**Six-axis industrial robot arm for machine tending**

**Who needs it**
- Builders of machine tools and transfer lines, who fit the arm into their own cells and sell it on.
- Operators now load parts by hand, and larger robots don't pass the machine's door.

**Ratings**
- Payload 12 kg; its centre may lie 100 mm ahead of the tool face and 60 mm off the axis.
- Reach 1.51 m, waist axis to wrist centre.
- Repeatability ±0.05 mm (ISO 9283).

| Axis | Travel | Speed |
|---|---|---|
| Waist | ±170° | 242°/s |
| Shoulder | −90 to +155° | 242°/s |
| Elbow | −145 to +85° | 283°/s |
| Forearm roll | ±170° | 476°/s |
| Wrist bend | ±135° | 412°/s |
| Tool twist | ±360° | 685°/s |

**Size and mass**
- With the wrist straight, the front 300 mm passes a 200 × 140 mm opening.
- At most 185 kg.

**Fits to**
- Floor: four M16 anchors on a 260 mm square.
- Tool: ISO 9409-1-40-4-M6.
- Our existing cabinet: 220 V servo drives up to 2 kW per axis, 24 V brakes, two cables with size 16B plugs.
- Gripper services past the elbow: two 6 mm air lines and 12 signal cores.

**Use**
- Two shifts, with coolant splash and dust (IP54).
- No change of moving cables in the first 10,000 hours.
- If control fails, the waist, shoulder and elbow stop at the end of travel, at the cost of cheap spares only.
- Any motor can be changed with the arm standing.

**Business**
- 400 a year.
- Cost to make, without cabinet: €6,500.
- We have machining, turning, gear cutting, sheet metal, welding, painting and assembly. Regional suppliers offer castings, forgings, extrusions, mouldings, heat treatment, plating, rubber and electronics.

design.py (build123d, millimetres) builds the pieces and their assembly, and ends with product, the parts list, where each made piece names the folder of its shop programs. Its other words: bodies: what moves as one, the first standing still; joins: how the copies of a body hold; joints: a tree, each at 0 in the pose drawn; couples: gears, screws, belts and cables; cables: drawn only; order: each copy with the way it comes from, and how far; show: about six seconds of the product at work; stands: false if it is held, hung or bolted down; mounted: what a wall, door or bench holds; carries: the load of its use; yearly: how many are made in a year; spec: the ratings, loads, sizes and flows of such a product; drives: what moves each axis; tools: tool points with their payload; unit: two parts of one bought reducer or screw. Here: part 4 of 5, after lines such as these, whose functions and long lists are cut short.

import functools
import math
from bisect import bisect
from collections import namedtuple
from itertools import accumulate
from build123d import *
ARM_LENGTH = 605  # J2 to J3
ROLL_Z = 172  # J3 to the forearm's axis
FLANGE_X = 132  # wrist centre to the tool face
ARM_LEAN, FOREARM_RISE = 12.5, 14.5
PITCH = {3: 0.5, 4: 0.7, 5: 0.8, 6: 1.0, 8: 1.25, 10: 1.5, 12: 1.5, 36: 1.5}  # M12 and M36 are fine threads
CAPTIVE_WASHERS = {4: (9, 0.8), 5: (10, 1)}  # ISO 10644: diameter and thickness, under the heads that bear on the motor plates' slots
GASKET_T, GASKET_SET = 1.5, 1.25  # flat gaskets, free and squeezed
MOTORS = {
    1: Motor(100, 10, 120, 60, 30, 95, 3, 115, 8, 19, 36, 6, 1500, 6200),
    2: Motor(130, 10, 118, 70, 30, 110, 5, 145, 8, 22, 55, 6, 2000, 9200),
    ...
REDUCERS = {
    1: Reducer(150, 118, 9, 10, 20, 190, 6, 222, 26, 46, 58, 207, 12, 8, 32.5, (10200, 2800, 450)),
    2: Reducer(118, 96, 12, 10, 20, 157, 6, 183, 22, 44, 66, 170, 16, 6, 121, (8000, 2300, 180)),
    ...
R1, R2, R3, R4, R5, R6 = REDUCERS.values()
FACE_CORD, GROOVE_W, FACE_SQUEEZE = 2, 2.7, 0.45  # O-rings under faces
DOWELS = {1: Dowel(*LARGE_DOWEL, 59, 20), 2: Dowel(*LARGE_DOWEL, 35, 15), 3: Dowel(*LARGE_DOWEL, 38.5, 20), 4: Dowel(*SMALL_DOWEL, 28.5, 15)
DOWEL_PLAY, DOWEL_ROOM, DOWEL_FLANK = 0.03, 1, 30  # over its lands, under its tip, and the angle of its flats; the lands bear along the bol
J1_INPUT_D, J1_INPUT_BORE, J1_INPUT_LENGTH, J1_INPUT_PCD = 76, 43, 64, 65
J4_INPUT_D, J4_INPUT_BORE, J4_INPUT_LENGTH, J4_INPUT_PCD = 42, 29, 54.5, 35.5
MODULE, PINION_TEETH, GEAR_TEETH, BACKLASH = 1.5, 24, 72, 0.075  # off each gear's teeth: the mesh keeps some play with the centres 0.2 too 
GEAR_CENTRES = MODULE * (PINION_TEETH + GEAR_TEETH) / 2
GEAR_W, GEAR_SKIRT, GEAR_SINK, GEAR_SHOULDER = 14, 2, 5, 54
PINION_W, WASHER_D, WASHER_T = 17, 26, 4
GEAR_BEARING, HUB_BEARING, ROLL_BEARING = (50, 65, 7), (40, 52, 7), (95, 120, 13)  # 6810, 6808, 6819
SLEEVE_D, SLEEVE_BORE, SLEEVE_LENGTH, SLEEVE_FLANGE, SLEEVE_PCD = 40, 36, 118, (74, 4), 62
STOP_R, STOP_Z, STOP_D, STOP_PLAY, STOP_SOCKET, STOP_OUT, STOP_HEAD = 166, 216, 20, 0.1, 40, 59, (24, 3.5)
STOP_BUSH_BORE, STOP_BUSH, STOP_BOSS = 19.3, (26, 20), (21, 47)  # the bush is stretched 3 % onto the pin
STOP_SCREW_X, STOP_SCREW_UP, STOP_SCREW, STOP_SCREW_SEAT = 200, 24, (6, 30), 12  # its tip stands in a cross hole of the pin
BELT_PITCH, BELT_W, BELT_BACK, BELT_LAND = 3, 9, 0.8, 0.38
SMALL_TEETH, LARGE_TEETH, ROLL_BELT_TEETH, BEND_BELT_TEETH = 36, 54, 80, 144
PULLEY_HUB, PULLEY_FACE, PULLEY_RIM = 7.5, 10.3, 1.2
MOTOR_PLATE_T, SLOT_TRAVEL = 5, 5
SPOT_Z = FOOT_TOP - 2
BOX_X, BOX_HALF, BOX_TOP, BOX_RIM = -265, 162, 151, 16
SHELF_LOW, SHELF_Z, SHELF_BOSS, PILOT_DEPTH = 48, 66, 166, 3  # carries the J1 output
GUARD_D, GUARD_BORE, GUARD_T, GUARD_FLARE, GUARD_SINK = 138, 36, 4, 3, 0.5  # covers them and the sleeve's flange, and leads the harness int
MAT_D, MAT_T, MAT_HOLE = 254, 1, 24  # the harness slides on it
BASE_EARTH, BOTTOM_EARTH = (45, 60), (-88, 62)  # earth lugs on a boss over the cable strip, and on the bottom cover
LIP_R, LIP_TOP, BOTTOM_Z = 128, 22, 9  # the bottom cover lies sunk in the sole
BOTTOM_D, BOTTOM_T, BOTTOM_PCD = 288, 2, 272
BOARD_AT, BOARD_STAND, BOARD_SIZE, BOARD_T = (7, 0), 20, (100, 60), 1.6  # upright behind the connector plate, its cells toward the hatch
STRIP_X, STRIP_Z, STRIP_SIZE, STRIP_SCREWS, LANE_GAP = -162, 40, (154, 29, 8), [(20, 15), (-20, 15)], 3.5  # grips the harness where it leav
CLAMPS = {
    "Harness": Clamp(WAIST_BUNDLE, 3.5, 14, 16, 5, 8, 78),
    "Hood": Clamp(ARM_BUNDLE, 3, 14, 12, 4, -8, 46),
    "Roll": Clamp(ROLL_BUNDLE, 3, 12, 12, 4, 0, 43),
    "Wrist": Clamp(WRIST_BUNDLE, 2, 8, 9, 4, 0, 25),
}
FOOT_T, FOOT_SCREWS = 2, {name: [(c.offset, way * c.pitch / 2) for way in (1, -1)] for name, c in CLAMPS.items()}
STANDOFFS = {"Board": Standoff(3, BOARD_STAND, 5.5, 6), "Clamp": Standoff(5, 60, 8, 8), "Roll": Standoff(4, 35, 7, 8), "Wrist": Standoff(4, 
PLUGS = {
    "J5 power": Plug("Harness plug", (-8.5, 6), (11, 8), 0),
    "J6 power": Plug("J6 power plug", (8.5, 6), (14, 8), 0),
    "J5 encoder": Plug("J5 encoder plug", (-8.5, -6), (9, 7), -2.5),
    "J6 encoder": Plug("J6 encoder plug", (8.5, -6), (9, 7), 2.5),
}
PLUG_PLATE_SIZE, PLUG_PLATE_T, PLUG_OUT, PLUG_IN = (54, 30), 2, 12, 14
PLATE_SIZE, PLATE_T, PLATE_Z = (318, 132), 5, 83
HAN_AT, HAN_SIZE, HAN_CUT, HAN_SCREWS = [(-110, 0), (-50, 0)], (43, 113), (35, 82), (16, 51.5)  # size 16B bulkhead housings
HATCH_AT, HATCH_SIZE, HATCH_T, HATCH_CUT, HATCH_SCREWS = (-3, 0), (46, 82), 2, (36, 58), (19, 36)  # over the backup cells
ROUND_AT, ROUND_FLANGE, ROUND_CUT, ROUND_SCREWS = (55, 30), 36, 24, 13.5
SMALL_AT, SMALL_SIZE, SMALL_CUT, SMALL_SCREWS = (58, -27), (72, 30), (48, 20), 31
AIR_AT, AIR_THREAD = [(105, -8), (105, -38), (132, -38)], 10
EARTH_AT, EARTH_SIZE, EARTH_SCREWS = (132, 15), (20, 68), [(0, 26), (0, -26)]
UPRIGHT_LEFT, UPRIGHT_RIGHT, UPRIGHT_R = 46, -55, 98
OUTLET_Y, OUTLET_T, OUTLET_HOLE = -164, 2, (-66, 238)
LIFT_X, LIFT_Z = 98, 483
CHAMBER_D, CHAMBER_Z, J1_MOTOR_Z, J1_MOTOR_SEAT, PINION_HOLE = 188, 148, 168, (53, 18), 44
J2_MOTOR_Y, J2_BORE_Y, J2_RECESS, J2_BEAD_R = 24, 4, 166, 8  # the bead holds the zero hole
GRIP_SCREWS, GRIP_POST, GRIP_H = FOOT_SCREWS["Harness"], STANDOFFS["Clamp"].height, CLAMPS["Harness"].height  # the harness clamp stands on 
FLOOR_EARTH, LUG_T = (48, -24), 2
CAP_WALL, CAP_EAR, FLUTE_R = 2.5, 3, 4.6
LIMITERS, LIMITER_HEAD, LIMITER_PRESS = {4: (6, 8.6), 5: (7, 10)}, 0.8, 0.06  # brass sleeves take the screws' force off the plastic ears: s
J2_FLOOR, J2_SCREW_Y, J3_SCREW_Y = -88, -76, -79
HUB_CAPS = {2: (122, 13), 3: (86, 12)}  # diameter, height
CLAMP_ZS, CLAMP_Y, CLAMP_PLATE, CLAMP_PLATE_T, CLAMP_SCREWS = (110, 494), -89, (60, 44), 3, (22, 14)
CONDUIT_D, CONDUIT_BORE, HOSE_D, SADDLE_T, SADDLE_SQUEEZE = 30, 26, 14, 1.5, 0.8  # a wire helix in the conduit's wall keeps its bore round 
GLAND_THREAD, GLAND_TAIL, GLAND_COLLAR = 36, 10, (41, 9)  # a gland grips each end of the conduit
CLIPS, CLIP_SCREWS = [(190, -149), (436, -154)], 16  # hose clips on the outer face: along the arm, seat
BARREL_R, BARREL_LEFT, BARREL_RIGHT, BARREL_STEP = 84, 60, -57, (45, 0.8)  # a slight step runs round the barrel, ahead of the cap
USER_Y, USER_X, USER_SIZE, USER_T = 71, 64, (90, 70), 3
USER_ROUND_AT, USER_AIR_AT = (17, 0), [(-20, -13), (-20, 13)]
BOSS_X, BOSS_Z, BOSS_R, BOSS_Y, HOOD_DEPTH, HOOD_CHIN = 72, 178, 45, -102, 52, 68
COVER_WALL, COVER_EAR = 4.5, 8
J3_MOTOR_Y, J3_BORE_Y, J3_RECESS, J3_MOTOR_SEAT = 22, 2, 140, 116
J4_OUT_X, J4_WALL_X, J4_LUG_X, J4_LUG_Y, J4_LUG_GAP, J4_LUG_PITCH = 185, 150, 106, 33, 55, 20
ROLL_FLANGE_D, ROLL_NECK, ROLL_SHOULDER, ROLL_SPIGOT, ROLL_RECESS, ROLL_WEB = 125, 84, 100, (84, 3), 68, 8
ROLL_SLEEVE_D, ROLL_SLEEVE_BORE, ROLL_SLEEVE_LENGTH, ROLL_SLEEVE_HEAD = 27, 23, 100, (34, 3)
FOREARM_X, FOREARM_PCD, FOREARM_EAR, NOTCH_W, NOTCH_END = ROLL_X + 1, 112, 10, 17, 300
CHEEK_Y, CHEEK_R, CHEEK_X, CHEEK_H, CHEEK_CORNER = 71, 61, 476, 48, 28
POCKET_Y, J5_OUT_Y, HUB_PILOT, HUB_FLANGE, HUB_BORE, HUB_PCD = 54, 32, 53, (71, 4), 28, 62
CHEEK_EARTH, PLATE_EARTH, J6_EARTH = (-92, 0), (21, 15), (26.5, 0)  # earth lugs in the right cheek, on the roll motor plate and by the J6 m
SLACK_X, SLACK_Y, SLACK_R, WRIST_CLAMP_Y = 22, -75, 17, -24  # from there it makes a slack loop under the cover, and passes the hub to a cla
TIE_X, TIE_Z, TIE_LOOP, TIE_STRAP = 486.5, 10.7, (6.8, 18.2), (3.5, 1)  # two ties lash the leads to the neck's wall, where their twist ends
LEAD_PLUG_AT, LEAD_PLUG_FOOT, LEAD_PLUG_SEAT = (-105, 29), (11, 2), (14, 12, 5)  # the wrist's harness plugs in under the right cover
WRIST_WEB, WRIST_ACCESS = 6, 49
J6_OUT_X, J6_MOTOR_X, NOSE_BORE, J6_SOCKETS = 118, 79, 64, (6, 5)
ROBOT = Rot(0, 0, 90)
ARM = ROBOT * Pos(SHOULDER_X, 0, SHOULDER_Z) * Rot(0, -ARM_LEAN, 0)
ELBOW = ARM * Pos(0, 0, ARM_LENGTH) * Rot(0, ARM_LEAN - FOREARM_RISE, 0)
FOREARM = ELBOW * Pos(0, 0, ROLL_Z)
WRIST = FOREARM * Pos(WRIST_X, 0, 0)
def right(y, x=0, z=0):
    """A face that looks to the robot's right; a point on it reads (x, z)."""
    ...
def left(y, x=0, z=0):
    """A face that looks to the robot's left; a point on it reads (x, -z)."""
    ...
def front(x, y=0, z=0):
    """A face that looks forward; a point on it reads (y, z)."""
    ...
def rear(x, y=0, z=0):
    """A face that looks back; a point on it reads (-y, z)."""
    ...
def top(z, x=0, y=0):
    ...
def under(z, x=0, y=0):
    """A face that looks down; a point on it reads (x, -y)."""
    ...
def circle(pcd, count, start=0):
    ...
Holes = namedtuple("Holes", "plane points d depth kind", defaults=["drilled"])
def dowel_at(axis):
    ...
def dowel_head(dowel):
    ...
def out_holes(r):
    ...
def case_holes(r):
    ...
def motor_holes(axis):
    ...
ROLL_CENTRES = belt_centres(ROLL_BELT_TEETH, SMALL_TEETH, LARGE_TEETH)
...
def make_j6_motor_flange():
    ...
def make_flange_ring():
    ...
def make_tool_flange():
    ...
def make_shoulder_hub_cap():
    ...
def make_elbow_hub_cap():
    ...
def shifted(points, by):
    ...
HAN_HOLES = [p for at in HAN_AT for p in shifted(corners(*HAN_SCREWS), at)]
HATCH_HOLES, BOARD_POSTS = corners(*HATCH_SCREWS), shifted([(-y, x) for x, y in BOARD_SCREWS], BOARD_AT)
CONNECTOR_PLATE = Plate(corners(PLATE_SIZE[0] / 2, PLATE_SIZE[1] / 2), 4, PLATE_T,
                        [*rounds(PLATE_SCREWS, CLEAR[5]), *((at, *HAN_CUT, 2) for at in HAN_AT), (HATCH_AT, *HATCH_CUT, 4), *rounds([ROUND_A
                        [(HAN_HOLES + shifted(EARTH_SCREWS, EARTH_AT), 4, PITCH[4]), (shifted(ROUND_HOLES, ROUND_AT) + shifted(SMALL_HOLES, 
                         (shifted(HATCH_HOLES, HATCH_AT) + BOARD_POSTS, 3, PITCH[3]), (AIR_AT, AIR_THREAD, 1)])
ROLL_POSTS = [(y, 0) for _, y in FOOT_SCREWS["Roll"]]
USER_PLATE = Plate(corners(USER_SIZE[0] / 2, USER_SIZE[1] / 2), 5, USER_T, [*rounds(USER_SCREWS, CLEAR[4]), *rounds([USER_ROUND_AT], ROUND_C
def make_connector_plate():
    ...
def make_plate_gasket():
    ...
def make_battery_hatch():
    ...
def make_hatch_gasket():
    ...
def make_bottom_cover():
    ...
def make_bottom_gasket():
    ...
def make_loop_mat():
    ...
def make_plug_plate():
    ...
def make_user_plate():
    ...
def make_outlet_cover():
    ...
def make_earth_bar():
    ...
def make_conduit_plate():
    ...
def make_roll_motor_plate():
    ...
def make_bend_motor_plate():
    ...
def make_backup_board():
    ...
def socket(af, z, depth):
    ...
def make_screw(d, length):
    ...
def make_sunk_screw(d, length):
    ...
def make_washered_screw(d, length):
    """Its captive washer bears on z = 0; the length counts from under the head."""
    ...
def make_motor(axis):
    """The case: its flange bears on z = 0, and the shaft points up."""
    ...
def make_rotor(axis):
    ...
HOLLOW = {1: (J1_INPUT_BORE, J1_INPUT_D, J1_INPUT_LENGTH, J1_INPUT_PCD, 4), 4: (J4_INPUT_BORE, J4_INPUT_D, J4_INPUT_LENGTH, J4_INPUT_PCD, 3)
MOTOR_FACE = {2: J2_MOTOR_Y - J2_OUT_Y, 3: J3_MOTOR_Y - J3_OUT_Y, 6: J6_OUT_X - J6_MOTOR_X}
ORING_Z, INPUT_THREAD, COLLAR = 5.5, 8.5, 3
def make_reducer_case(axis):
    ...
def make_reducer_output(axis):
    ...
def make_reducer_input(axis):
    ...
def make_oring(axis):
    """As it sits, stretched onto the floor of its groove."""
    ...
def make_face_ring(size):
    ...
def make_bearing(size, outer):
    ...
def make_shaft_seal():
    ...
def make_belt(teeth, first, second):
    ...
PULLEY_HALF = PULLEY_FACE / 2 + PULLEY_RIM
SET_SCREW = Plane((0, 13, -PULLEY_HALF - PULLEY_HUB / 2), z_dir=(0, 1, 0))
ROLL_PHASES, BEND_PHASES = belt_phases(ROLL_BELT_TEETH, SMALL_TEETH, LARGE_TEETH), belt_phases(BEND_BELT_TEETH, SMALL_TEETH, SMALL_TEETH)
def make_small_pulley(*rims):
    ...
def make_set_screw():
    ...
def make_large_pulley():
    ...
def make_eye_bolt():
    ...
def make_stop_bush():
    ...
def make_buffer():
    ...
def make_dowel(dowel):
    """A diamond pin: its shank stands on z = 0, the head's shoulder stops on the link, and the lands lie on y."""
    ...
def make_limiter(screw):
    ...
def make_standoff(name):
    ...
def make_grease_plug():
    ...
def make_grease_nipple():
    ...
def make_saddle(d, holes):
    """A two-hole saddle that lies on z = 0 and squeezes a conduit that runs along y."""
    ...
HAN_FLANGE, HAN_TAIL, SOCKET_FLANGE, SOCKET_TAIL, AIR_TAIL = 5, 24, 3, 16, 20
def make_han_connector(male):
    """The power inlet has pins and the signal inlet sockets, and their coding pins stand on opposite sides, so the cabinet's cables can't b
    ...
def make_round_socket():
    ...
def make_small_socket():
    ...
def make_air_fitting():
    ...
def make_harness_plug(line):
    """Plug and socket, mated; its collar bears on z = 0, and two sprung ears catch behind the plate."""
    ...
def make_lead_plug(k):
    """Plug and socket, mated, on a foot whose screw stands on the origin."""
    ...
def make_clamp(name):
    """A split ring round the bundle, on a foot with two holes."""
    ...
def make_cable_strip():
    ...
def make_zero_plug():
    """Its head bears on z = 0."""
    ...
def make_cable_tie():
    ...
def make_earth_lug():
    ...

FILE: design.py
def make_conduit_gland():
    """A lock nut holds one in the outlet cover; the other screws into the hood."""
    bore, (d, height) = CONDUIT_D / 2, GLAND_COLLAR
    return lathe_part(chamfered([(bore, -GLAND_TAIL), (GLAND_THREAD / 2, -GLAND_TAIL), (GLAND_THREAD / 2, 0), (d / 2, 0), (d / 2, height), (bore, height)], {1: 1, 4: 4}))


def make_gland_nut():
    with BuildPart() as nut:
        add(socket(GLAND_THREAD + 8, 0, 6))
        Hole(GLAND_THREAD / 2)
    return nut.part


# ---- Places


def at(frame, plane, turn=0, point=(0, 0)):
    return frame * plane.location * Pos(point) * Rot(0, 0, turn)


def way(frame, vector=(0, 0, 1)):
    return [round(v, 6) for v in (frame * Pos(vector)).position - frame.position]


def spot(frame, point=(0, 0, 0)):
    return [round(v, 3) for v in (frame * Pos(point)).position]


PLATE = at(ROBOT, rear(BOX_X - GASKET_SET, 0, PLATE_Z))
PLATE_FACE = PLATE * Pos(0, 0, PLATE_T)
USER = at(ELBOW, left(USER_Y, USER_X, ROLL_Z))
USER_FACE = USER * Pos(0, 0, USER_T)
HATCH = PLATE_FACE * Pos(*HATCH_AT, GASKET_SET)
BOARD = PLATE * Pos(*BOARD_AT, -BOARD_STAND - BOARD_T) * Rot(0, 0, 90)
BOTTOM = at(ROBOT, under(BOTTOM_Z - GASKET_SET))
UNDER_COVER = Pos(0, 0, -(GASKET_T + GASKET_SET) / 2)  # a gasket is squeezed evenly from both sides
GRIP = at(ROBOT, top(J1_MOTOR_Z + GRIP_POST))
STOP, STOP_SEAT = at(ROBOT, under(STOP_Z, STOP_R)), at(ROBOT, TURRET_HOLES["stop screw"].plane)
GUARD = at(ROBOT, under(SHELF_LOW))
STRIP = at(ROBOT, BASE_HOLES["strip"].plane)
OUTLET_FACE = at(ROBOT, right(OUTLET_Y - OUTLET_T))
HOOD = at(ELBOW, right(BOSS_Y, BOSS_X, BOSS_Z))
HOOD_CLAMP = at(ELBOW, ELBOW_HOLES["hood clamp"].plane, 90, (0, -CLAMPS["Hood"].offset))
ROLL_POST_XS = [J4_LUG_X - MOTOR_PLATE_T - k * (STANDOFFS["Roll"].height + FOOT_T) for k in range(2)]  # two storeys, with the roll clamp's foot between them
ROLL_POST_PLACES = [at(FOREARM, rear(x), 0, point) for x in ROLL_POST_XS for point in ROLL_POSTS]
ROLL_CLAMP = at(FOREARM, front(ROLL_POST_XS[1]), 90)
PLUG = at(FOREARM, rear(ROLL_POST_XS[1] - STANDOFFS["Roll"].height))
PLUG_FACE = PLUG * Pos(0, 0, PLUG_PLATE_T)
WRIST_CLAMP_X = J6_MOTOR_X - STANDOFFS["Wrist"].height
WRIST_POST_PLACES = [at(WRIST, rear(J6_MOTOR_X, y, z), 90) for y, z in J6_POSTS]
WRIST_CLAMP = at(WRIST, rear(WRIST_CLAMP_X, WRIST_CLAMP_Y))
LIDS = [at(WRIST, left(CHEEK_Y)), at(WRIST, right(-CHEEK_Y))]
CASE = {1: at(ROBOT, top(SHELF_Z)), 2: at(ROBOT, on_j2(left, J2_OUT_Y)), 3: at(ELBOW, left(J3_OUT_Y)), 4: at(FOREARM, rear(J4_OUT_X)), 5: at(WRIST, left(J5_OUT_Y)), 6: at(WRIST, rear(J6_OUT_X))}
OUTPUT = {**CASE, 2: at(ARM, left(J2_OUT_Y)), 3: at(ARM, left(J3_OUT_Y, 0, ARM_LENGTH)), 6: CASE[6] * Rot(0, 0, TOOL_TURN)}
MOTOR = {
    1: at(ROBOT, under(J1_MOTOR_Z, -GEAR_CENTRES)),
    2: at(ROBOT, on_j2(right, J2_MOTOR_Y), -90),
    3: at(ELBOW, right(J3_MOTOR_Y), 90),
    4: at(FOREARM, front(J4_LUG_X - MOTOR_PLATE_T, 0, -ROLL_CENTRES), 90),
    5: at(FOREARM, left(POCKET_Y, J5_MOTOR_X), 180),
    6: at(WRIST, front(J6_MOTOR_X)),
}
ROLL_BELT = at(FOREARM, front(J4_OUT_X - J4_INPUT_LENGTH - PULLEY_HALF, 0, -ROLL_CENTRES), 90)
BEND_BELT = at(FOREARM, left(J5_OUT_Y + R5.length + 0.5 + PULLEY_HUB + PULLEY_HALF, J5_MOTOR_X))
PULLEYS = [ROLL_BELT * Rot(0, 0, ROLL_PHASES[0]), BEND_BELT * Rot(0, 0, BEND_PHASES[0]), BEND_BELT * Pos(BEND_CENTRES, 0) * Rot(0, 0, BEND_PHASES[1])]
LARGE_PULLEY = ROLL_BELT * Pos(ROLL_CENTRES, 0) * Rot(0, 0, ROLL_PHASES[1])
PINION = at(ROBOT, top(GEAR_Z, -GEAR_CENTRES), 180 / PINION_TEETH)
ROTOR = {**MOTOR, 1: MOTOR[1] * Rot(0, 0, -180 / PINION_TEETH), 4: MOTOR[4] * Rot(0, 0, ROLL_PHASES[0]), 5: MOTOR[5] * Rot(0, 0, 180 + BEND_PHASES[0])}
INPUT = {**CASE, **{k: MOTOR[k] * Pos(0, 0, MOTOR_FACE[k]) * Rot(180, 0, 0) for k in MOTOR_FACE}, 4: LARGE_PULLEY * Pos(0, 0, PULLEY_HALF + J4_INPUT_LENGTH) * Rot(180, 0, 0), 5: CASE[5] * Rot(0, 0, BEND_PHASES[1])}
CLAMP_PLATES = [at(ARM, right(CLAMP_Y, 0, z)) for z in CLAMP_ZS]
CLIP_SEATS = [*(at(ARM, right(y, 0, z)) for z, y in CLIPS), at(FOREARM, FOREARM_HOLES["clip"].plane, 90)]
TIES = [at(FOREARM, FOREARM_HOLES["ties"].plane, 0, (0, way * TIE_Z)) for way in (1, -1)]
ZERO_PLUG = at(FOREARM, FOREARM_HOLES["zero"].plane, 0, FOREARM_HOLES["zero"].points[0])
HUB_CAP = {2: at(ARM, right(J2_SCREW_Y)), 3: at(ARM, right(J3_SCREW_Y, 0, ARM_LENGTH))}
BEND_HUB = at(WRIST, right(-POCKET_Y))
WASHER = at(ROBOT, under(GEAR_Z, -GEAR_CENTRES))
EYES = [*(at(ROBOT, top(SPOT_Z), 0, p) for p in BASE_HOLES["eyes"].points), at(ROBOT, top(LIFT_Z, LIFT_X))]
ROLL_PLATE = at(FOREARM, front(J4_LUG_X - MOTOR_PLATE_T))
Earth = namedtuple("Earth", "link screw place")
EARTHS = {
    "plate": Earth("base", 12, PLATE * Pos(EARTH_AT) * Rot(180, 0, 90)),
    "turret": Earth("turret", 8, at(ROBOT, top(J1_MOTOR_Z), 0, FLOOR_EARTH)),
    "elbow": Earth("elbow", 6, ROLL_PLATE * Pos(PLATE_EARTH) * Rot(180, 0, 180)),
    "forearm": Earth("forearm", 8, at(WRIST, right(-POCKET_Y), 0, CHEEK_EARTH)),
    "wrist": Earth("wrist", 8, MOTOR[6] * Pos(J6_EARTH) * Rot(180, 0, 0)),
    "base": Earth("base", 10, at(ROBOT, BASE_HOLES["earth"].plane, -90, BASE_EARTH)),
    "bottom": Earth("base", 6, BOTTOM * Pos(BOTTOM_EARTH) * Rot(180, 0, 0)),
}
GLANDS = [OUTLET_FACE * Pos(OUTLET_HOLE), at(HOOD, HOOD_GLAND)]
ROLL_FLANGE = at(FOREARM, front(J4_OUT_X))
BUFFERS = [*(at(ROBOT, plane) for plane in J2_BUFFERS), *(at(ELBOW, plane) for plane in J3_BUFFERS)]
LEAD_PLUGS = [at(FOREARM, FOREARM_HOLES["lead plugs"].plane, 180 * k, point) for k, point in enumerate(FOREARM_HOLES["lead plugs"].points)]
DOWEL_PLACES = {**{k: OUTPUT[k] * Pos(*dowel_at(k), dowel_head(pin) - pin.length) * Rot(0, 0, pin.angle) for k, pin in DOWELS.items()},
                "forearm": ROLL_FLANGE * Pos(*FOREARM_DOWEL, ROLL_FACE + dowel_head(DOWELS[4]) - DOWELS[4].length) * Rot(0, 0, 90)}
EARS = {"Shoulder cap": TURRET_HOLES["cap"], "Elbow cap": ELBOW_HOLES["cap"], "Turret dome": TURRET_HOLES["dome"]}
LIMITER_PLACES = {name: [at(ELBOW if name == "Elbow cap" else ROBOT, holes.plane, 0, point) for point in holes.points] for name, holes in EARS.items()}
NIPPLES = [at(ROBOT, top(J1_MOTOR_Z), 0, TURRET_HOLES["J1 grease"].points[0]), at(ROBOT, J2_GREASE), at(ELBOW, J3_GREASE)]


def in_groove(frame, groove):
    return at(frame, groove.plane.offset(FACE_CORD / 2 - groove.depth))


RING_PLACES = {
    "Small": [in_groove(ROBOT, BASE_GROOVES["waist sleeve"]), in_groove(ROBOT, TURRET_GROOVES["J1 motor"])],
    "Hub": [in_groove(ARM, groove) for groove in ARM_GROOVES.values()],
    "Middle": [in_groove(ELBOW, J3_GROOVE)],
    "Waist": [in_groove(ROBOT, BASE_GROOVES["J1 output"])],
    "Large": [in_groove(ROBOT, TURRET_GROOVES["J2 motor"])],
}

# ---- Screws: size, length, the body that they belong to, and where their heads bear
# All are of class 12.9 (10.9 with a captive washer) and go in with thread locker, which also seals the grease plugs and nipples; those of the earth lugs, the hatch and all plastic pieces go in dry.

Fixing = namedtuple("Fixing", "d length body places kind", defaults=["Screw"])

def fix(d, length, body_name, frame, points, grip=0):
    return Fixing(d, length, body_name, [frame * Pos(x, y, grip) for x, y in points])


def into(length, body_name, frame, holes, grip):
    return fix(holes.d, length, body_name, frame * holes.plane.location, holes.points, grip)


FIXINGS = {
    "J1 output": fix(10, 25, "base", at(ROBOT, under(J1_SCREW_Z)), out_holes(R1)),
    "sleeve": into(10, "base", ROBOT, BASE_HOLES["sleeve"], SLEEVE_FLANGE[1])._replace(kind="Sunk screw"),
    "guard": into(10, "base", ROBOT, BASE_HOLES["guard"], GUARD_T - GUARD_SINK)._replace(kind="Sunk screw"),
    "board": fix(3, 6, "base", BOARD * Rot(180, 0, 0), BOARD_SCREWS),
    "bottom": fix(4, 10, "base", BOTTOM, BASE_HOLES["bottom"].points, BOTTOM_T),
    "hatch": fix(3, 8, "base", HATCH, HATCH_HOLES, HATCH_T),
    "strip": into(16, "base", ROBOT, BASE_HOLES["strip"], STRIP_SIZE[2]),
    "plate": fix(5, 16, "base", PLATE_FACE, PLATE_SCREWS),
    "Han": fix(4, 10, "base", PLATE_FACE, HAN_HOLES, HAN_FLANGE),
    "sockets": fix(3, 8, "base", PLATE_FACE, CONNECTOR_PLATE.taps[1][0], SOCKET_FLANGE),
    "earth bar": fix(4, 10, "base", PLATE_FACE, shifted(EARTH_SCREWS, EARTH_AT), PLATE_T),
    **{f"{name} earth": fix(4, lug.screw, lug.link, lug.place, [(0, 0)], LUG_T) for name, lug in EARTHS.items()},
    "grip": fix(5, 10, "turret", GRIP, GRIP_SCREWS, FOOT_T),
    "J1 case": into(35, "turret", ROBOT, TURRET_HOLES["J1 case"], R1.flange_to - R1.flange_from),
    "centre gear": fix(4, 16, "J1 input", at(ROBOT, top(GEAR_Z)), circle(J1_INPUT_PCD, 6), GEAR_W - GEAR_SINK),
    "J1 motor": into(20, "turret", ROBOT, TURRET_HOLES["J1 motor"], MOTORS[1].flange),
    "J2 case": into(35, "turret", ROBOT, TURRET_HOLES["J2 case"], R2.flange_to - R2.flange_from)._replace(kind="Painted screw"),
    "J2 motor": into(20, "turret", ROBOT, TURRET_HOLES["J2 motor"], MOTORS[2].flange),
    "shoulder cap": into(12, "turret", ROBOT, TURRET_HOLES["cap"], CAP_EAR + LIMITER_HEAD),
    "dome": into(12, "turret", ROBOT, TURRET_HOLES["dome"], CAP_EAR + LIMITER_HEAD),
    "outlet": into(12, "turret", ROBOT, TURRET_HOLES["outlet"], OUTLET_T),
    "J2 output": fix(10, 30, "lower arm", HUB_CAP[2], out_holes(R2)),
    "J3 output": fix(8, 30, "lower arm", HUB_CAP[3], out_holes(R3)),
    "clamps": into(12, "lower arm", ARM, ARM_HOLES["clamps"], CLAMP_PLATE_T + SADDLE_T),
    "clip 1": into(10, "lower arm", ARM, ARM_HOLES["clip 1"], SADDLE_T),
    "clip 2": into(10, "lower arm", ARM, ARM_HOLES["clip 2"], SADDLE_T),
    "J3 case": into(30, "elbow", ELBOW, ELBOW_HOLES["J3 case"], R3.flange_to - R3.flange_from),
    "J3 motor": into(20, "elbow", ELBOW, ELBOW_HOLES["J3 motor"], MOTORS[3].flange),
    "elbow cap": into(12, "elbow", ELBOW, ELBOW_HOLES["cap"], CAP_EAR + LIMITER_HEAD),
    "J4 case": into(16, "elbow", ELBOW, ELBOW_HOLES["J4 case"], R4.flange_to - R4.flange_from),
    "J4 motor": fix(5, 12, "elbow", MOTOR[4] * Rot(180, 0, 0), motor_holes(4), MOTORS[4].flange),
    "J4 plate": into(16, "elbow", ELBOW, ELBOW_HOLES["J4 plate"], MOTOR_PLATE_T)._replace(kind="Washered screw"),
    "J4 pulley": fix(3, 20, "J4 input", LARGE_PULLEY * Rot(180, 0, 0), circle(J4_INPUT_PCD, 6), PULLEY_HALF),
    "hood clamp": into(10, "elbow", ELBOW, ELBOW_HOLES["hood clamp"], FOOT_T),
    "plug": fix(4, 8, "elbow", PLUG_FACE, ROLL_POSTS),
    "hood": into(16, "elbow", ELBOW, ELBOW_HOLES["hood"], COVER_EAR)._replace(kind="Painted screw"),
    "rear cover": into(16, "elbow", ELBOW, ELBOW_HOLES["back"], COVER_EAR)._replace(kind="Painted screw"),
    "user plate": into(10, "elbow", ELBOW, ELBOW_HOLES["user plate"], USER_T),
    "user socket": fix(3, 6, "elbow", USER_FACE, USER_PLATE.taps[0][0], SOCKET_FLANGE),
    "J4 output": fix(4, 14, "forearm", ROLL_FLANGE, out_holes(R4), ROLL_WEB),
    "forearm": fix(6, 25, "forearm", at(FOREARM, front(FOREARM_X)), FOREARM_SCREWS, FOREARM_EAR),
    "J5 case": into(12, "forearm", FOREARM, FOREARM_HOLES["J5 case"], R5.flange_to - R5.flange_from),
    "J5 motor": fix(5, 12, "forearm", MOTOR[5] * Rot(180, 0, 0), motor_holes(5), MOTORS[5].flange),
    "J5 plate": into(14, "forearm", FOREARM, FOREARM_HOLES["J5 plate"], MOTOR_PLATE_T)._replace(kind="Washered screw"),
    "hub": into(10, "forearm", FOREARM, FOREARM_HOLES["hub"], HUB_FLANGE[1]),
    "clip 3": into(8, "forearm", FOREARM, FOREARM_HOLES["clip"], SADDLE_T),
    "lead plugs": into(8, "forearm", FOREARM, FOREARM_HOLES["lead plugs"], LEAD_PLUG_FOOT[1]),
    "left lid": into(16, "forearm", FOREARM, FOREARM_HOLES["left lid"], COVER_EAR),
    "right lid": into(16, "forearm", FOREARM, FOREARM_HOLES["right lid"], COVER_EAR),
    "J5 output": fix(4, 12, "wrist", at(WRIST, right(J5_OUT_Y)), out_holes(R5), WRIST_WEB),
    "J6 motor": fix(4, 12, "wrist", MOTOR[6] * Rot(180, 0, 0), motor_holes(6), MOTORS[6].flange),
    "wrist clamp": fix(4, 8, "wrist", WRIST_CLAMP, FOOT_SCREWS["Wrist"], FOOT_T),
    "ring": fix(3, 25, "wrist", at(WRIST, front(RING_X)), case_holes(R6), RING_TOP - RING_SINK),
    "J6 output": fix(R6.out_screw, 16, "flange", at(WRIST, front(J6_OUT_X)), TOOL_SCREWS, TOOL_FACE - TOOL_SINK),
}


def screws(d, length, kind="Screw"):
    make = {"Sunk screw": make_sunk_screw, "Washered screw": make_washered_screw}.get(kind, make_screw)
    return [place * make(d, length) for f in FIXINGS.values() if (f.d, f.length, f.kind) == (d, length, kind) for place in f.places]


def screw_piece(fixing):
    return f"{fixing.kind} M{fixing.d}x{fixing.length}"


def screw_names(name):
    piece = screw_piece(FIXINGS[name])
    before = sum(len(f.places) for f in list(FIXINGS.values())[: list(FIXINGS).index(name)] if screw_piece(f) == piece)
    return [f"{piece}-{before + k + 1}" for k in range(len(FIXINGS[name].places))]


def each(places, part):
    return [place * part for place in places]


if __name__ == "__main__":
    assembly = Compound(children=[
        ROBOT * make_base(),  # Base-1
        ROBOT * make_turret(),  # Turret-1
        ARM * make_lower_arm(),  # Lower arm-1
        ELBOW * make_elbow_housing(),  # Elbow housing-1
        FOREARM * make_forearm(),  # Forearm-1
        WRIST * make_wrist_body(),  # Wrist body-1
        at(ROBOT, SEAT) * make_turret_dome(),  # Turret dome-1
        at(ROBOT, on_j2(left, UPRIGHT_LEFT)) * make_shoulder_cap(),  # Shoulder cap-1
        at(ELBOW, left(BARREL_LEFT)) * make_elbow_cap(),  # Elbow cap-1
        at(ELBOW, BACK) * make_rear_cover(),  # Rear cover-1
        HOOD * make_cable_hood(),  # Cable hood-1
        *each(LIDS, make_fork_cover()),  # Fork cover
        HUB_CAP[2] * make_shoulder_hub_cap(),  # Shoulder hub cap-1
        HUB_CAP[3] * make_elbow_hub_cap(),  # Elbow hub cap-1
        PLATE * make_connector_plate(),  # Connector plate-1
        PLATE * UNDER_COVER * make_plate_gasket(),  # Plate gasket-1
        HATCH * make_battery_hatch(),  # Battery hatch-1
        HATCH * UNDER_COVER * make_hatch_gasket(),  # Hatch gasket-1
        BOTTOM * make_bottom_cover(),  # Bottom cover-1
        BOTTOM * UNDER_COVER * make_bottom_gasket(),  # Bottom gasket-1
        BOTTOM * Pos(0, 0, -MAT_T) * make_loop_mat(),  # Loop mat-1
        PLUG * make_plug_plate(),  # Plug plate-1
        PLATE_FACE * Pos(EARTH_AT) * make_earth_bar(),  # Earth bar-1
        at(ROBOT, right(OUTLET_Y)) * make_outlet_cover(),  # Outlet cover-1
        USER * make_user_plate(),  # User plate-1
        *each(CLAMP_PLATES, make_conduit_plate()),  # Conduit plate
        BOARD * make_backup_board(),  # Backup board-1
        PINION * make_j1_pinion(),  # J1 pinion-1
        WASHER * make_pinion_washer(),  # Pinion washer-1
        at(ROBOT, top(GEAR_Z)) * make_centre_gear(),  # Centre gear-1
        at(ROBOT, top(SLEEVE_Z)) * make_waist_sleeve(),  # Waist sleeve-1
        at(ROBOT, top(SHELF_LOW + SLEEVE_LENGTH)) * make_waist_liner(),  # Waist liner-1
        GUARD * make_loop_guard(),  # Loop guard-1
        STOP * make_stop_pin(),  # Stop pin-1
        ROLL_PLATE * make_roll_motor_plate(),  # Roll motor plate-1
        ROLL_FLANGE * make_roll_flange(),  # Roll flange-1
        ROLL_FLANGE * Pos(0, 0, ROLL_WEB) * make_roll_sleeve(),  # Roll sleeve-1
        at(FOREARM, rear(J4_OUT_X + ROLL_WEB - ROLL_SLEEVE_LENGTH)) * make_roll_liner(),  # Roll liner-1
        at(FOREARM, left(POCKET_Y, J5_MOTOR_X)) * make_bend_motor_plate(),  # Bend motor plate-1
        BEND_HUB * make_bend_hub(),  # Bend hub-1
        BEND_HUB * Pos(0, 0, HUB_FLANGE[1]) * make_hub_liner(),  # Hub liner-1
        at(WRIST, front(J6_MOTOR_X)) * make_j6_motor_flange(),  # J6 motor flange-1
        at(WRIST, front(RING_X)) * make_flange_ring(),  # Flange ring-1
        at(WRIST, front(J6_OUT_X)) * make_tool_flange(),  # Tool flange-1
        MOTOR[1] * make_motor(1),  # J1 motor-1
        ROTOR[1] * make_rotor(1),  # J1 rotor-1
        CASE[1] * make_reducer_case(1),  # J1 reducer case-1
        OUTPUT[1] * make_reducer_output(1),  # J1 reducer output-1
        INPUT[1] * make_reducer_input(1),  # J1 reducer input-1
        MOTOR[2] * make_motor(2),  # J2 motor-1
        ROTOR[2] * make_rotor(2),  # J2 rotor-1
        CASE[2] * make_reducer_case(2),  # J2 reducer case-1
        OUTPUT[2] * make_reducer_output(2),  # J2 reducer output-1
        INPUT[2] * make_reducer_input(2),  # J2 reducer input-1
        MOTOR[3] * make_motor(3),  # J3 motor-1
        ROTOR[3] * make_rotor(3),  # J3 rotor-1
        CASE[3] * make_reducer_case(3),  # J3 reducer case-1
        OUTPUT[3] * make_reducer_output(3),  # J3 reducer output-1
        INPUT[3] * make_reducer_input(3),  # J3 reducer input-1
        MOTOR[4] * make_motor(4),  # J4 motor-1
        ROTOR[4] * make_rotor(4),  # J4 rotor-1
        CASE[4] * make_reducer_case(4),  # J4 reducer case-1
        OUTPUT[4] * make_reducer_output(4),  # J4 reducer output-1
        INPUT[4] * make_reducer_input(4),  # J4 reducer input-1
        MOTOR[5] * make_motor(5),  # J5 motor-1
        ROTOR[5] * make_rotor(5),  # J5 rotor-1
        CASE[5] * make_reducer_case(5),  # J5 reducer case-1
        OUTPUT[5] * make_reducer_output(5),  # J5 reducer output-1
        INPUT[5] * make_reducer_input(5),  # J5 reducer input-1
        MOTOR[6] * make_motor(6),  # J6 motor-1
        ROTOR[6] * make_rotor(6),  # J6 rotor-1
        CASE[6] * make_reducer_case(6),  # J6 reducer case-1
        OUTPUT[6] * make_reducer_output(6),  # J6 reducer output-1
        INPUT[6] * make_reducer_input(6),  # J6 reducer input-1
        CASE[1] * Pos(0, 0, R1.flange_to + ORING_Z) * make_oring(1),  # J1 O-ring-1
        CASE[2] * Pos(0, 0, R2.flange_to + ORING_Z) * make_oring(2),  # J2 O-ring-1
        CASE[3] * Pos(0, 0, R3.flange_to + ORING_Z) * make_oring(3),  # J3 O-ring-1
        *each(RING_PLACES["Hub"], make_face_ring("Hub")),  # Hub O-ring
        *each(RING_PLACES["Waist"], make_face_ring("Waist")),  # Waist O-ring
        *each(RING_PLACES["Small"], make_face_ring("Small")),  # Small O-ring
        *each(RING_PLACES["Middle"], make_face_ring("Middle")),  # Middle O-ring
        *each(RING_PLACES["Large"], make_face_ring("Large")),  # Large O-ring
        at(ROBOT, top(CHAMBER_Z)) * make_bearing(GEAR_BEARING, False),  # Gear bearing inner-1
        at(ROBOT, top(CHAMBER_Z)) * make_bearing(GEAR_BEARING, True),  # Gear bearing outer-1
        at(ROBOT, top(CHAMBER_Z + GEAR_BEARING[2] + 1)) * make_shaft_seal(),  # Sleeve seal-1
        BEND_HUB * Pos(0, 0, HUB_END) * make_bearing(HUB_BEARING, False),  # Hub bearing inner-1
        BEND_HUB * Pos(0, 0, HUB_END) * make_bearing(HUB_BEARING, True),  # Hub bearing outer-1
        ROLL_FLANGE * Pos(0, 0, ROLL_BEARING_Z) * make_bearing(ROLL_BEARING, False),  # Roll bearing inner-1
        ROLL_FLANGE * Pos(0, 0, ROLL_BEARING_Z) * make_bearing(ROLL_BEARING, True),  # Roll bearing outer-1
        *each(PULLEYS[:2], make_small_pulley(-1)),  # Small pulley
        PULLEYS[2] * make_small_pulley(-1, 1),  # Bend pulley-1
        *each([p * SET_SCREW.location for p in PULLEYS], make_set_screw()),  # Set screw
        LARGE_PULLEY * make_large_pulley(),  # Large pulley-1
        ROLL_BELT * make_belt(ROLL_BELT_TEETH, SMALL_TEETH, LARGE_TEETH),  # Roll belt-1
        BEND_BELT * make_belt(BEND_BELT_TEETH, SMALL_TEETH, SMALL_TEETH),  # Bend belt-1
        STOP * Pos(0, 0, STOP_OUT - STOP_HEAD[1] - STOP_BUSH[1]) * make_stop_bush(),  # Stop bush-1
        STOP_SEAT * make_screw(*STOP_SCREW),  # Stop screw-1
        *each(BUFFERS, make_buffer()),  # Buffer
        *each([DOWEL_PLACES[k] for k in (1, 2, 3)], make_dowel(DOWELS[1])),  # Large dowel
        *each([DOWEL_PLACES[k] for k in (4, 5, 6, "forearm")], make_dowel(DOWELS[4])),  # Small dowel
        *each(LIMITER_PLACES["Shoulder cap"] + LIMITER_PLACES["Elbow cap"], make_limiter(4)),  # Cap limiter
        *each(LIMITER_PLACES["Turret dome"], make_limiter(5)),  # Dome limiter
        *each([PLATE * Pos(p) * Rot(180, 0, 0) for p in BOARD_POSTS], make_standoff("Board")),  # Board standoff
        *each([GRIP * Pos(*p, -GRIP_POST) for p in GRIP_SCREWS], make_standoff("Clamp")),  # Clamp standoff
        *each(ROLL_POST_PLACES, make_standoff("Roll")),  # Roll standoff
        *each(WRIST_POST_PLACES, make_standoff("Wrist")),  # Wrist standoff
        at(ROBOT, PORT) * make_grease_plug(),  # Grease plug-1
        *each(EYES, make_eye_bolt()),  # Eye bolt
        *each(NIPPLES, make_grease_nipple()),  # Grease nipple
        *each([p * Pos(0, side * CLAMP_SCREWS[1], CLAMP_PLATE_T) for p in CLAMP_PLATES for side in (-1, 1)], make_saddle(CONDUIT_D, CLAMP_SCREWS[0])),  # Conduit saddle
        *each(CLIP_SEATS, make_saddle(HOSE_D, CLIP_SCREWS)),  # Hose saddle
        PLATE_FACE * Pos(HAN_AT[0]) * make_han_connector(True),  # Power connector-1
        PLATE_FACE * Pos(HAN_AT[1]) * make_han_connector(False),  # Signal connector-1
        *each([PLATE_FACE * Pos(ROUND_AT), USER_FACE * Pos(USER_ROUND_AT)], make_round_socket()),  # User socket
        PLATE_FACE * Pos(SMALL_AT) * make_small_socket(),  # Brake release socket-1
        *each([PLATE_FACE * Pos(p) for p in AIR_AT] + [USER_FACE * Pos(p) for p in USER_AIR_AT], make_air_fitting()),  # Air fitting
        *each([lug.place for lug in EARTHS.values()], make_earth_lug()),  # Earth lug
        GRIP * make_clamp("Harness"),  # Harness clamp-1
        HOOD_CLAMP * make_clamp("Hood"),  # Hood clamp-1
        ROLL_CLAMP * make_clamp("Roll"),  # Roll clamp-1
        WRIST_CLAMP * make_clamp("Wrist"),  # Wrist clamp-1
        PLUG_FACE * Pos(PLUGS["J5 power"].at) * make_harness_plug("J5 power"),  # Harness plug-1
        PLUG_FACE * Pos(PLUGS["J6 power"].at) * make_harness_plug("J6 power"),  # J6 power plug-1
        PLUG_FACE * Pos(PLUGS["J5 encoder"].at) * make_harness_plug("J5 encoder"),  # J5 encoder plug-1
        PLUG_FACE * Pos(PLUGS["J6 encoder"].at) * make_harness_plug("J6 encoder"),  # J6 encoder plug-1
        LEAD_PLUGS[0] * make_lead_plug(0),  # Lead plug-1
        LEAD_PLUGS[1] * make_lead_plug(1),  # Encoder lead plug-1
        *each(GLANDS, make_conduit_gland()),  # Conduit gland
        OUTLET_FACE * Pos(*OUTLET_HOLE, -OUTLET_T) * make_gland_nut(),  # Gland nut-1
        STRIP * make_cable_strip(),  # Cable strip-1
        *each(TIES, make_cable_tie()),  # Cable tie
        ZERO_PLUG * make_zero_plug(),  # Zero plug-1
        WASHER * Pos(0, 0, WASHER_T) * make_sunk_screw(6, 20),  # Washer screw-1
        *each([HUB_CAP[k] * Pos(0, 0, HUB_CAPS[k][1]) for k in HUB_CAP], make_sunk_screw(6, 25)),  # Hub cap screw
        *screws(4, 16, "Painted screw"),  # Painted screw M4x16
        *screws(6, 35, "Painted screw"),  # Painted screw M6x35
        *screws(4, 10, "Sunk screw"),  # Sunk screw M4x10
        *screws(4, 14, "Washered screw"),  # Washered screw M4x14
        *screws(5, 16, "Washered screw"),  # Washered screw M5x16
        *screws(3, 6),  # Screw M3x6
        *screws(3, 8),  # Screw M3x8
        *screws(3, 16),  # Screw M3x16
        *screws(3, 20),  # Screw M3x20
        *screws(3, 25),  # Screw M3x25
        *screws(4, 6),  # Screw M4x6
        *screws(4, 8),  # Screw M4x8
        *screws(4, 10),  # Screw M4x10
        *screws(4, 12),  # Screw M4x12
        *screws(4, 14),  # Screw M4x14
        *screws(4, 16),  # Screw M4x16
        *screws(5, 8),  # Screw M5x8

        *screws(5, 10),  # Screw M5x10
        *screws(5, 12),  # Screw M5x12
        *screws(5, 16),  # Screw M5x16
        *screws(5, 30),  # Screw M5x30
        *screws(6, 20),  # Screw M6x20
        *screws(6, 25),  # Screw M6x25
        *screws(8, 20),  # Screw M8x20
        *screws(8, 30),  # Screw M8x30
        *screws(8, 35),  # Screw M8x35
        *screws(10, 25),  # Screw M10x25
        *screws(10, 30),  # Screw M10x30
    ])

# ---- The product

BLUE = "#1f5cff paint"
DUCTILE, A356, ALUMINIUM, SHEET = "ductile iron", "aluminium A356", "aluminium 6061-T6", "mild steel S235"


def threads(*sets, male=False, pitch=None):
    return [{"male": male, "d": h.d, "pitch": pitch or PITCH[h.d], "from": spot(h.plane.location, (*p, 0)), "to": spot(h.plane.location, (*p, -h.depth))} for h in sets for p in h.points]


def stud(d, length, pitch=None):
    return threads(Holes(top(0), [(0, 0)], d, length), male=True, pitch=pitch)


def made(name, material, finish):
    return {name: {"folder": name.lower().replace(" ", "_"), "material": material, "finish": finish}}


def bought(name, material, finish, grams, **more):
    return {"bought": name, "material": material, "finish": finish, "grams": round(grams, 1), **more}


def drive_pieces(k):
    m, r = MOTORS[k], REDUCERS[k]
    shaft = f"{'short ' * (k in (1, 5))}{'shouldered ' * (k == 1)}keyed shaft {m.shaft} x {m.shaft_length}"
    motor = f"AC servo motor {m.watts} W 220 V, 3000 rpm, {5000 if k <= 3 else 6000} at most, {m.frame} frame, {shaft} with seal, 24 V brake, 17-bit multi-turn absolute encoder with thermal alarm, a power socket and a shielded encoder socket"
    reducer = f"{'cycloidal' if k <= 3 else 'strain wave'} reducer, {'hollow ' * (k in HOLLOW)}unit {r.flange} mm, {r.ratio} to 1, {RATINGS[k].gear} N m, with {'angular contact bearings' if k <= 3 else 'crossed roller bearing'} and seals"
    shaft_end = {"threads": threads(Holes(top(m.shaft_length), [(0, 0)], 6, 17))} if k == 1 else {}
    input_end = {"threads": threads(Holes(top(HOLLOW[k][2]), circle(HOLLOW[k][3], 6), HOLLOW[k][4], INPUT_THREAD))} if k in HOLLOW else {}
    return {
        f"J{k} motor": bought(motor, "aluminium and steel", "black paint", 0.8 * m.grams),
        f"J{k} rotor": bought(motor, "steel", "bright steel", 0.2 * m.grams, **shaft_end),
        f"J{k} reducer case": bought(reducer, "bearing steel", BLUE if k == 2 else "blackened steel", r.grams[0]),
        f"J{k} reducer output": bought(reducer, "bearing steel", "bright steel", r.grams[1], threads=threads(Holes(under(0), out_holes(r), r.out_screw, r.thread))),
        f"J{k} reducer input": bought(reducer, "alloy steel", "bright steel", r.grams[2], **input_end),
    }


def standoff_piece(name, material, finish, grams):
    d, height, af, length = STANDOFFS[name]
    return bought(f"threaded spacer M{d}, {height} long with a stud of {length}, hexagon {af}, {material}", material, finish, grams, threads=stud(d, length) + threads(Holes(top(height), [(0, 0)], d, 2 * d)))


def washered_piece(fixing, grams):
    washer, thickness = CAPTIVE_WASHERS[fixing.d]
    sold = f"screw and washer assembly ISO 10644 M{fixing.d}x{fixing.length}, hexagon socket head, class 10.9, captive washer of {washer}"
    return {screw_piece(fixing): bought(sold, "alloy steel", "blackened steel", grams, threads=stud(fixing.d, fixing.length - thickness))}


def dowel_piece(dowel, grams):
    head = dowel_head(dowel)
    return bought(f"diamond locating pin with shoulder, head {dowel.d - DOWEL_PLAY:g} x {head}, lands {dowel.land}, shank {dowel.shank} p6 x {dowel.length - head}, hardened and ground", "hardened steel", "bright steel", grams)


def clamp_piece(name, grams):
    return bought(f"cable clamp with foot, rubber-lined, split, for a {CLAMPS[name].bundle} mm bundle", "zinc-plated steel", "zinc steel", grams)


def power_plug(mount, poles, grams):
    return bought(f"keyed and latched plug and socket, {mount}, {poles} poles at 3 mm pitch, 400 V, 5 A", "PA66", "grey plastic", grams)


def encoder_plug(mount, coding, grams):
    return bought(f"shielded and latched plug and socket, {mount}, 8 poles and a metal shell that carries the shield through, coding {coding}, 50 V, 1 A", "nickel-plated brass", "nickel", grams)


def pulley_piece(rims):
    return bought(f"timing pulley HTD 3M, {SMALL_TEETH} teeth, 9 mm belt, bore 14, keyway, {rims}", "aluminium 6061", "aluminium", 32, threads=threads(Holes(SET_SCREW, [(0, 0)], 4, 6)))


def han_piece(insert):
    return bought(f"heavy-duty connector, size 16B bulkhead housing with two levers, coding pins and {insert}", "die-cast aluminium", "#8d9094 paint", 230)


def bearing_pieces(name, size, grams):
    sold = "thin section ball bearing {} x {} x {}, sealed".format(*size)
    return {f"{name} {ring}": bought(sold, "bearing steel", "bright steel", grams * share) for ring, share in (("inner", 0.35), ("outer", 0.65))}


def belt_piece(teeth):
    return bought(f"timing belt HTD 3M, {BELT_W} wide, endless, {teeth * BELT_PITCH} long, {teeth} teeth", "rubber", "black rubber", 0.06 * teeth)


Rating = namedtuple("Rating", "low high speed rated peak gear")
RATINGS = {
    1: Rating(-170, 170, 242, 360, 1090, 490),
    2: Rating(-90, 155, 242, 600, 1500, 600),
    3: Rating(-145, 85, 283, 245, 610, 245),
    4: Rating(-170, 170, 476, 39, 98, 39),
    5: Rating(-135, 135, 412, 34, 74, 34),
    6: Rating(-360, 360, 685, 11, 33, 16),
}
PAYLOAD = 12
POSE = {2: -ARM_LEAN, 3: ARM_LEAN - FOREARM_RISE}
LINKS = ["base", "turret", "lower arm", "elbow", "forearm", "wrist", "flange"]
AXES = {1: CASE[1], 2: CASE[2], 3: CASE[3], 4: at(WRIST, front(0)), 5: at(WRIST, left(0)), 6: at(WRIST, front(FLANGE_X))}
HOME = {1: "turret", 2: "turret", 3: "elbow", 4: "elbow", 5: "forearm", 6: "wrist"}  # the link that carries each motor and reducer case
INPUT_JOINT = {k: f"J{k} input" if k in (1, 4, 5) else f"J{k} rotor" for k in MOTORS}


def copies(name, *numbers):
    return [f"{name}-{k}" for k in numbers or [1]]


def ones(*names):
    return [f"{name}-1" for name in names]


def reducer(k):
    return ones(f"J{k} reducer case", f"J{k} reducer output", f"J{k} reducer input")


def motor(k):
    return ones(f"J{k} motor", f"J{k} rotor")


LINED = {"Shoulder cap": copies("Cap limiter", 1, 2, 3, 4), "Elbow cap": copies("Cap limiter", 5, 6, 7, 8), "Turret dome": copies("Dome limiter", 1, 2, 3, 4, 5, 6)}
PLUGGED = ones(*(plug.piece for plug in PLUGS.values()))
LUGS = {name: f"Earth lug-{k}" for k, name in enumerate(EARTHS, 1)}
PINNED = dict(zip(DOWEL_PLACES, copies("Large dowel", 1, 2, 3) + copies("Small dowel", 1, 2, 3, 4)))
PINNED_IN = dict(zip(DOWEL_PLACES, ones("Base", "Lower arm", "Lower arm", "Roll flange", "Wrist body", "Tool flange", "Roll flange")))
bodies = {
    "base": ones("Base", "Waist sleeve", "Waist liner", "Loop guard", "Loop mat", "Connector plate", "Plate gasket", "Battery hatch", "Hatch gasket", "Bottom cover", "Bottom gasket", "Earth bar", "Backup board", "Power connector", "Signal connector",
                 "Brake release socket", "User socket", "Cable strip", "Small O-ring", "Waist O-ring", "Large dowel", "Grease plug") + copies("Board standoff", 1, 2, 3, 4) + copies("Air fitting", 1, 2, 3) + copies("Eye bolt", 1, 2, 3, 4),
    "turret": ones("Turret", "Turret dome", "Shoulder cap", "Outlet cover", "Conduit gland", "Gland nut", "J1 O-ring", "J2 O-ring", "Gear bearing outer", "Sleeve seal", "Stop pin", "Stop bush", "Stop screw", "Harness clamp", "Large O-ring")
    + copies("Small O-ring", 2) + copies("Eye bolt", 5) + copies("Grease nipple", 1, 2) + copies("Buffer", 1, 2) + copies("Clamp standoff", 1, 2) + LINED["Shoulder cap"] + LINED["Turret dome"],
    "lower arm": ones("Lower arm", "Shoulder hub cap", "Elbow hub cap") + copies("Hub cap screw", 1, 2) + copies("Hub O-ring", 1, 2) + copies("Large dowel", 2, 3) + copies("Conduit plate", 1, 2) + copies("Conduit saddle", 1, 2, 3, 4)
    + copies("Hose saddle", 1, 2),
    "elbow": ones("Elbow housing", "Elbow cap", "Rear cover", "Cable hood", "User plate", "Plug plate", "Roll motor plate", "Roll belt", "Roll bearing outer", "J3 O-ring", "Middle O-ring", "Hood clamp", "Roll clamp") + PLUGGED + copies("Roll standoff", 1, 2, 3, 4)
    + copies("Conduit gland", 2) + copies("User socket", 2) + copies("Air fitting", 4, 5) + copies("Grease nipple", 3) + copies("Buffer", 3, 4) + LINED["Elbow cap"],
    "forearm": ones("Forearm", "Roll flange", "Roll sleeve", "Roll liner", "Roll bearing inner", "Bend motor plate", "Bend belt", "Bend hub", "Hub liner", "Hub bearing inner") + copies("Small dowel", 1, 4) + copies("Fork cover", 1, 2)
    + copies("Hose saddle", 3) + copies("Cable tie", 1, 2) + ones("Lead plug", "Encoder lead plug", "Zero plug"),
    "wrist": ones("Wrist body", "J6 motor flange", "Flange ring", "Hub bearing outer", "Wrist clamp") + copies("Wrist standoff", 1, 2) + copies("Small dowel", 2),
    "flange": ones("Tool flange") + copies("Small dowel", 3),
    "J1 input": ones("Centre gear", "Gear bearing inner"),
    "J4 input": ones("Large pulley"),
    "J5 input": ones("Bend pulley") + copies("Set screw", 3),
    "J1 rotor": ones("J1 pinion", "Pinion washer", "Washer screw"),
    "J2 rotor": [],
    "J3 rotor": [],
    "J4 rotor": ones("Small pulley", "Set screw"),
    "J5 rotor": copies("Small pulley", 2) + copies("Set screw", 2),
    "J6 rotor": [],
}
for k in MOTORS:
    bodies[HOME[k]] += ones(f"J{k} motor", f"J{k} reducer case")
    bodies[LINKS[k - 1] if HOME[k] == LINKS[k] else LINKS[k]] += ones(f"J{k} reducer output")
    bodies[INPUT_JOINT[k]] += ones(f"J{k} reducer input")
    bodies[f"J{k} rotor"] += ones(f"J{k} rotor")
for name, lug in EARTHS.items():
    bodies[lug.link].append(LUGS[name])
for name, fixing in FIXINGS.items():
    bodies[fixing.body] += screw_names(name)


def hinge(name, on, moves, frame, axis, **more):
    return {"name": name, "type": "hinge", "on": on, "moves": moves, "at": spot(frame), "axis": way(axis), **more}


def put(names, frame=None, travel=60, vector=(0, 0, 1)):
    return {"put": names, **({"from": way(frame, vector), "travel": travel} if frame else {})}


def drive_in(name, more=2):
    f = FIXINGS[name]
    return put(screw_names(name), f.places[0], f.length + more)


def group(name, *steps):
    return {"group": name, "steps": list(steps)}


BELOW = (0, 0, -1)


def press_dowel(k, travel=16):
    return put([PINNED[k]], DOWEL_PLACES[k], travel)


def sealed_reducer(k):
    return [put(reducer(k)), put(ones(f"J{k} O-ring"), CASE[k], 25)]


def lined(cover):
    return group(cover, put(ones(cover)), put(LINED[cover], LIMITER_PLACES[cover][0], 135))


def buffer(number):
    return put(copies("Buffer", number), BUFFERS[number - 1], 22)


def face_ring(size, number, travel):
    return put(copies(f"{size} O-ring", number), RING_PLACES[size][number - 1], travel)


def earth(name):
    return put([LUGS[name]], EARTHS[name].place, 25), drive_in(f"{name} earth", 25)


def belt_motor(k, plate, number, *more):
    return group(f"J{k} motor unit", put(motor(k)), put(ones(plate), MOTOR[k], 35), drive_in(f"J{k} motor"), put(copies("Small pulley", number), MOTOR[k], 30), put(copies("Set screw", number), PULLEYS[number - 1] * SET_SCREW.location, 10), *more)


# The motors' pulleys and the large one have a rim on one side only, so a belt slides on from the end while its motor plate is loose; the plate is then drawn along its slots with a spring balance.
# Each dowel is held by its flats and pressed into its link up to the shoulder, on an anvil, before that link meets a reducer.
# The base stands on an open stand until its bottom cover is on. Each line is made up and tested on the bench, and drawn in from the base with its small plug ahead.
# The wrist's harness is plugged into the J6 motor and clamped on the bench, and is drawn out through the bend hub as the cartridge goes in.
# Outlet cover and user plate go on with a film of liquid gasket that is left undrawn.
order = [
    put(ones("Base")),
    press_dowel(1, 130),
    put(copies("Eye bolt", 1, 2, 3, 4), ROBOT, 20),
    put(ones("Grease plug"), at(ROBOT, PORT), 14),
    group("J1 drive", *sealed_reducer(1), put(ones("Centre gear"), ROBOT, 10), drive_in("centre gear"), put(ones("Gear bearing inner", "Gear bearing outer"), ROBOT, 12)),
    group("turret", put(ones("Turret")), put(ones("Sleeve seal"), ROBOT, 60, BELOW), put(["@J1 drive"], ROBOT, 60, BELOW), drive_in("J1 case"), buffer(1), buffer(2)),
    face_ring("Waist", 1, 130),
    put(["@turret"], ROBOT, 130),
    drive_in("J1 output"),
    group("stop", put(ones("Stop pin")), put(ones("Stop bush"), STOP, STOP_SOCKET + STOP_OUT, BELOW)),
    put(["@stop"], STOP, 2 * STOP_SOCKET),
    put(ones("Stop screw"), STOP_SEAT, 55),
    face_ring("Small", 1, 55),
    put(ones("Waist sleeve"), ROBOT, 175, BELOW),
    drive_in("sleeve"),
    put(ones("Waist liner"), ROBOT, 280),
    put(ones("Loop guard"), GUARD, 55),
    drive_in("guard"),
    put(ones("Grease nipple"), ROBOT, 10),
    put(copies("Clamp standoff", 1, 2) + [LUGS["turret"]], ROBOT, 200),
    drive_in("turret earth"),
    put(ones("Harness clamp"), ROBOT, 140),
    drive_in("grip"),
    group("J1 motor unit", put(motor(1)), put(ones("J1 pinion"), MOTOR[1], 25), put(ones("Pinion washer"), MOTOR[1], 10), put(ones("Washer screw"), MOTOR[1], 22)),
    face_ring("Small", 2, 200),
    put(["@J1 motor unit"], ROBOT, 200),
    drive_in("J1 motor"),
    group("J2 reducer", *sealed_reducer(2)),
    put(["@J2 reducer"], CASE[2], 90, BELOW),
    drive_in("J2 case"),
    face_ring("Large", 1, 30),
    put(motor(2), MOTOR[2], 85, BELOW),
    drive_in("J2 motor"),
    put(copies("Grease nipple", 2), NIPPLES[1], 10),
    put(copies("Eye bolt", 5), ROBOT, 20),
    group("lower arm", put(ones("Lower arm")), press_dowel(2), press_dowel(3), face_ring("Hub", 1, 10), face_ring("Hub", 2, 10)),
    put(["@lower arm"], HUB_CAP[2], 120),
    drive_in("J2 output"),
    group("J3 reducer", *sealed_reducer(3)),
    belt_motor(4, "Roll motor plate", 1, *earth("elbow")),
    group("J4 reducer", put(reducer(4)), put(ones("Large pulley"), CASE[4], 10), drive_in("J4 pulley")),
    group("roll flange", put(ones("Roll flange")), press_dowel(4), put(ones("Roll bearing inner", "Roll bearing outer"), ROLL_FLANGE, 55, BELOW), put(ones("Roll sleeve"), ROLL_FLANGE, ROLL_SLEEVE_LENGTH + 65),
          put(ones("Roll liner"), ROLL_FLANGE, ROLL_SLEEVE_LENGTH + 10, BELOW), put([PINNED["forearm"]], ROLL_FLANGE, 12)),
    group("elbow", put(ones("Elbow housing")), buffer(3), buffer(4), put(["@J3 reducer"], CASE[3], 90, BELOW), drive_in("J3 case"),
          face_ring("Middle", 1, 45), put(motor(3), MOTOR[3], 80, BELOW), drive_in("J3 motor"), put(copies("Grease nipple", 3), NIPPLES[2], 10),
          put(["@J4 reducer"], AXES[4], 150), drive_in("J4 case"), put(ones("Roll belt"), AXES[4], 200, BELOW), put(["@J4 motor unit"], MOTOR[4], 210, BELOW), drive_in("J4 plate"),
          put(["@roll flange"], AXES[4], 170), drive_in("J4 output")),
    put(["@elbow"], CASE[3], 60),
    drive_in("J3 output"),
    belt_motor(5, "Bend motor plate", 2),
    group("J5 reducer", put(reducer(5)), put(ones("Bend pulley"), CASE[5], 25), put(copies("Set screw", 3), PULLEYS[2] * SET_SCREW.location, 10)),
    group("bend hub", put(ones("Bend hub")), put(ones("Hub bearing inner", "Hub bearing outer"), BEND_HUB, 12, BELOW), put(ones("Hub liner"), BEND_HUB, 25)),
    group("wrist body", put(ones("Wrist body")), press_dowel(5, 20)),
    group("tool flange", put(ones("Tool flange")), press_dowel(6)),
    group("J6 cartridge", put(motor(6)), put(ones("J6 motor flange"), MOTOR[6], 30), drive_in("J6 motor"), *earth("wrist"),
          put(copies("Wrist standoff", 1, 2), WRIST_CLAMP, 130), put(ones("Wrist clamp"), WRIST_CLAMP, 30), drive_in("wrist clamp", 25), put(reducer(6), MOTOR[6], 30)),
    group("forearm", put(ones("Forearm")), put(["@wrist body"], AXES[4], 170), put(["@J5 reducer"], CASE[5], 60), drive_in("J5 case"), drive_in("J5 output"), put(["@bend hub"], BEND_HUB, 45), drive_in("hub"), *earth("forearm"),
          put(["@J5 motor unit"], MOTOR[5], 130), {"put": ones("Bend belt"), "in_place": "wound"}, drive_in("J5 plate"),
          put(["@J6 cartridge"], AXES[4], 150), put(ones("Flange ring"), AXES[4], 30), drive_in("ring"), put(["@tool flange"], AXES[4], 10), drive_in("J6 output")),
    put(["@forearm"], AXES[4], 20),
    *({"put": [name], "path": [way(FOREARM, (26, 0, 0)), way(FOREARM, (0, y, z))]} for name, (y, z) in zip(screw_names("forearm"), FOREARM_SCREWS)),
    put(copies("Conduit plate", 1, 2), HUB_CAP[2], 70),
    put(copies("Conduit saddle", 1, 2, 3, 4), HUB_CAP[2], 70),
    drive_in("clamps"),
    put(copies("Hose saddle", 1, 2), HUB_CAP[2], 15),
    drive_in("clip 1"),
    drive_in("clip 2"),
    put(copies("Hose saddle", 3) + ones("Lead plug", "Encoder lead plug"), CLIP_SEATS[2], 25),
    drive_in("clip 3", 20),
    drive_in("lead plugs", 20),
    {"put": copies("Cable tie", 1, 2), "in_place": "tied"},
    put(copies("Roll standoff", 1, 2), PLUG, 130),
    put(ones("Roll clamp"), PLUG, 110),
    put(copies("Roll standoff", 3, 4), PLUG, 95),
    group("plug plate", put(ones("Plug plate")), put(PLUGGED, PLUG, 20)),
    put(["@plug plate"], PLUG, 70),
    drive_in("plug", 50),
    put(ones("Hood clamp"), HOOD_CLAMP, 50),
    drive_in("hood clamp"),
    put([LUGS["base"]], STRIP, 120),
    drive_in("base earth", 110),
    put(ones("Cable strip"), STRIP, 120),
    drive_in("strip"),
    group("connector plate", put(ones("Connector plate")), put(ones("Power connector", "Signal connector", "User socket", "Brake release socket", "Earth bar") + copies("Air fitting", 1, 2, 3), PLATE, 30), drive_in("Han"), drive_in("sockets"),
          drive_in("earth bar"), *earth("plate"), put(copies("Board standoff", 1, 2, 3, 4), PLATE, 10, BELOW), put(ones("Backup board"), PLATE, 25, BELOW), drive_in("board"),
          put(ones("Hatch gasket"), PLATE, 60), put(ones("Battery hatch"), PLATE, 60), drive_in("hatch"), put(ones("Plate gasket"), PLATE, 30, BELOW)),
    put(["@connector plate"], PLATE, 40),
    drive_in("plate"),
    put(ones("Bottom gasket"), BOTTOM, 15),
    group("bottom cover", put(ones("Bottom cover")), put(ones("Loop mat"), BOTTOM, 10, BELOW), *earth("bottom")),
    put(["@bottom cover"], BOTTOM, 25),
    drive_in("bottom"),
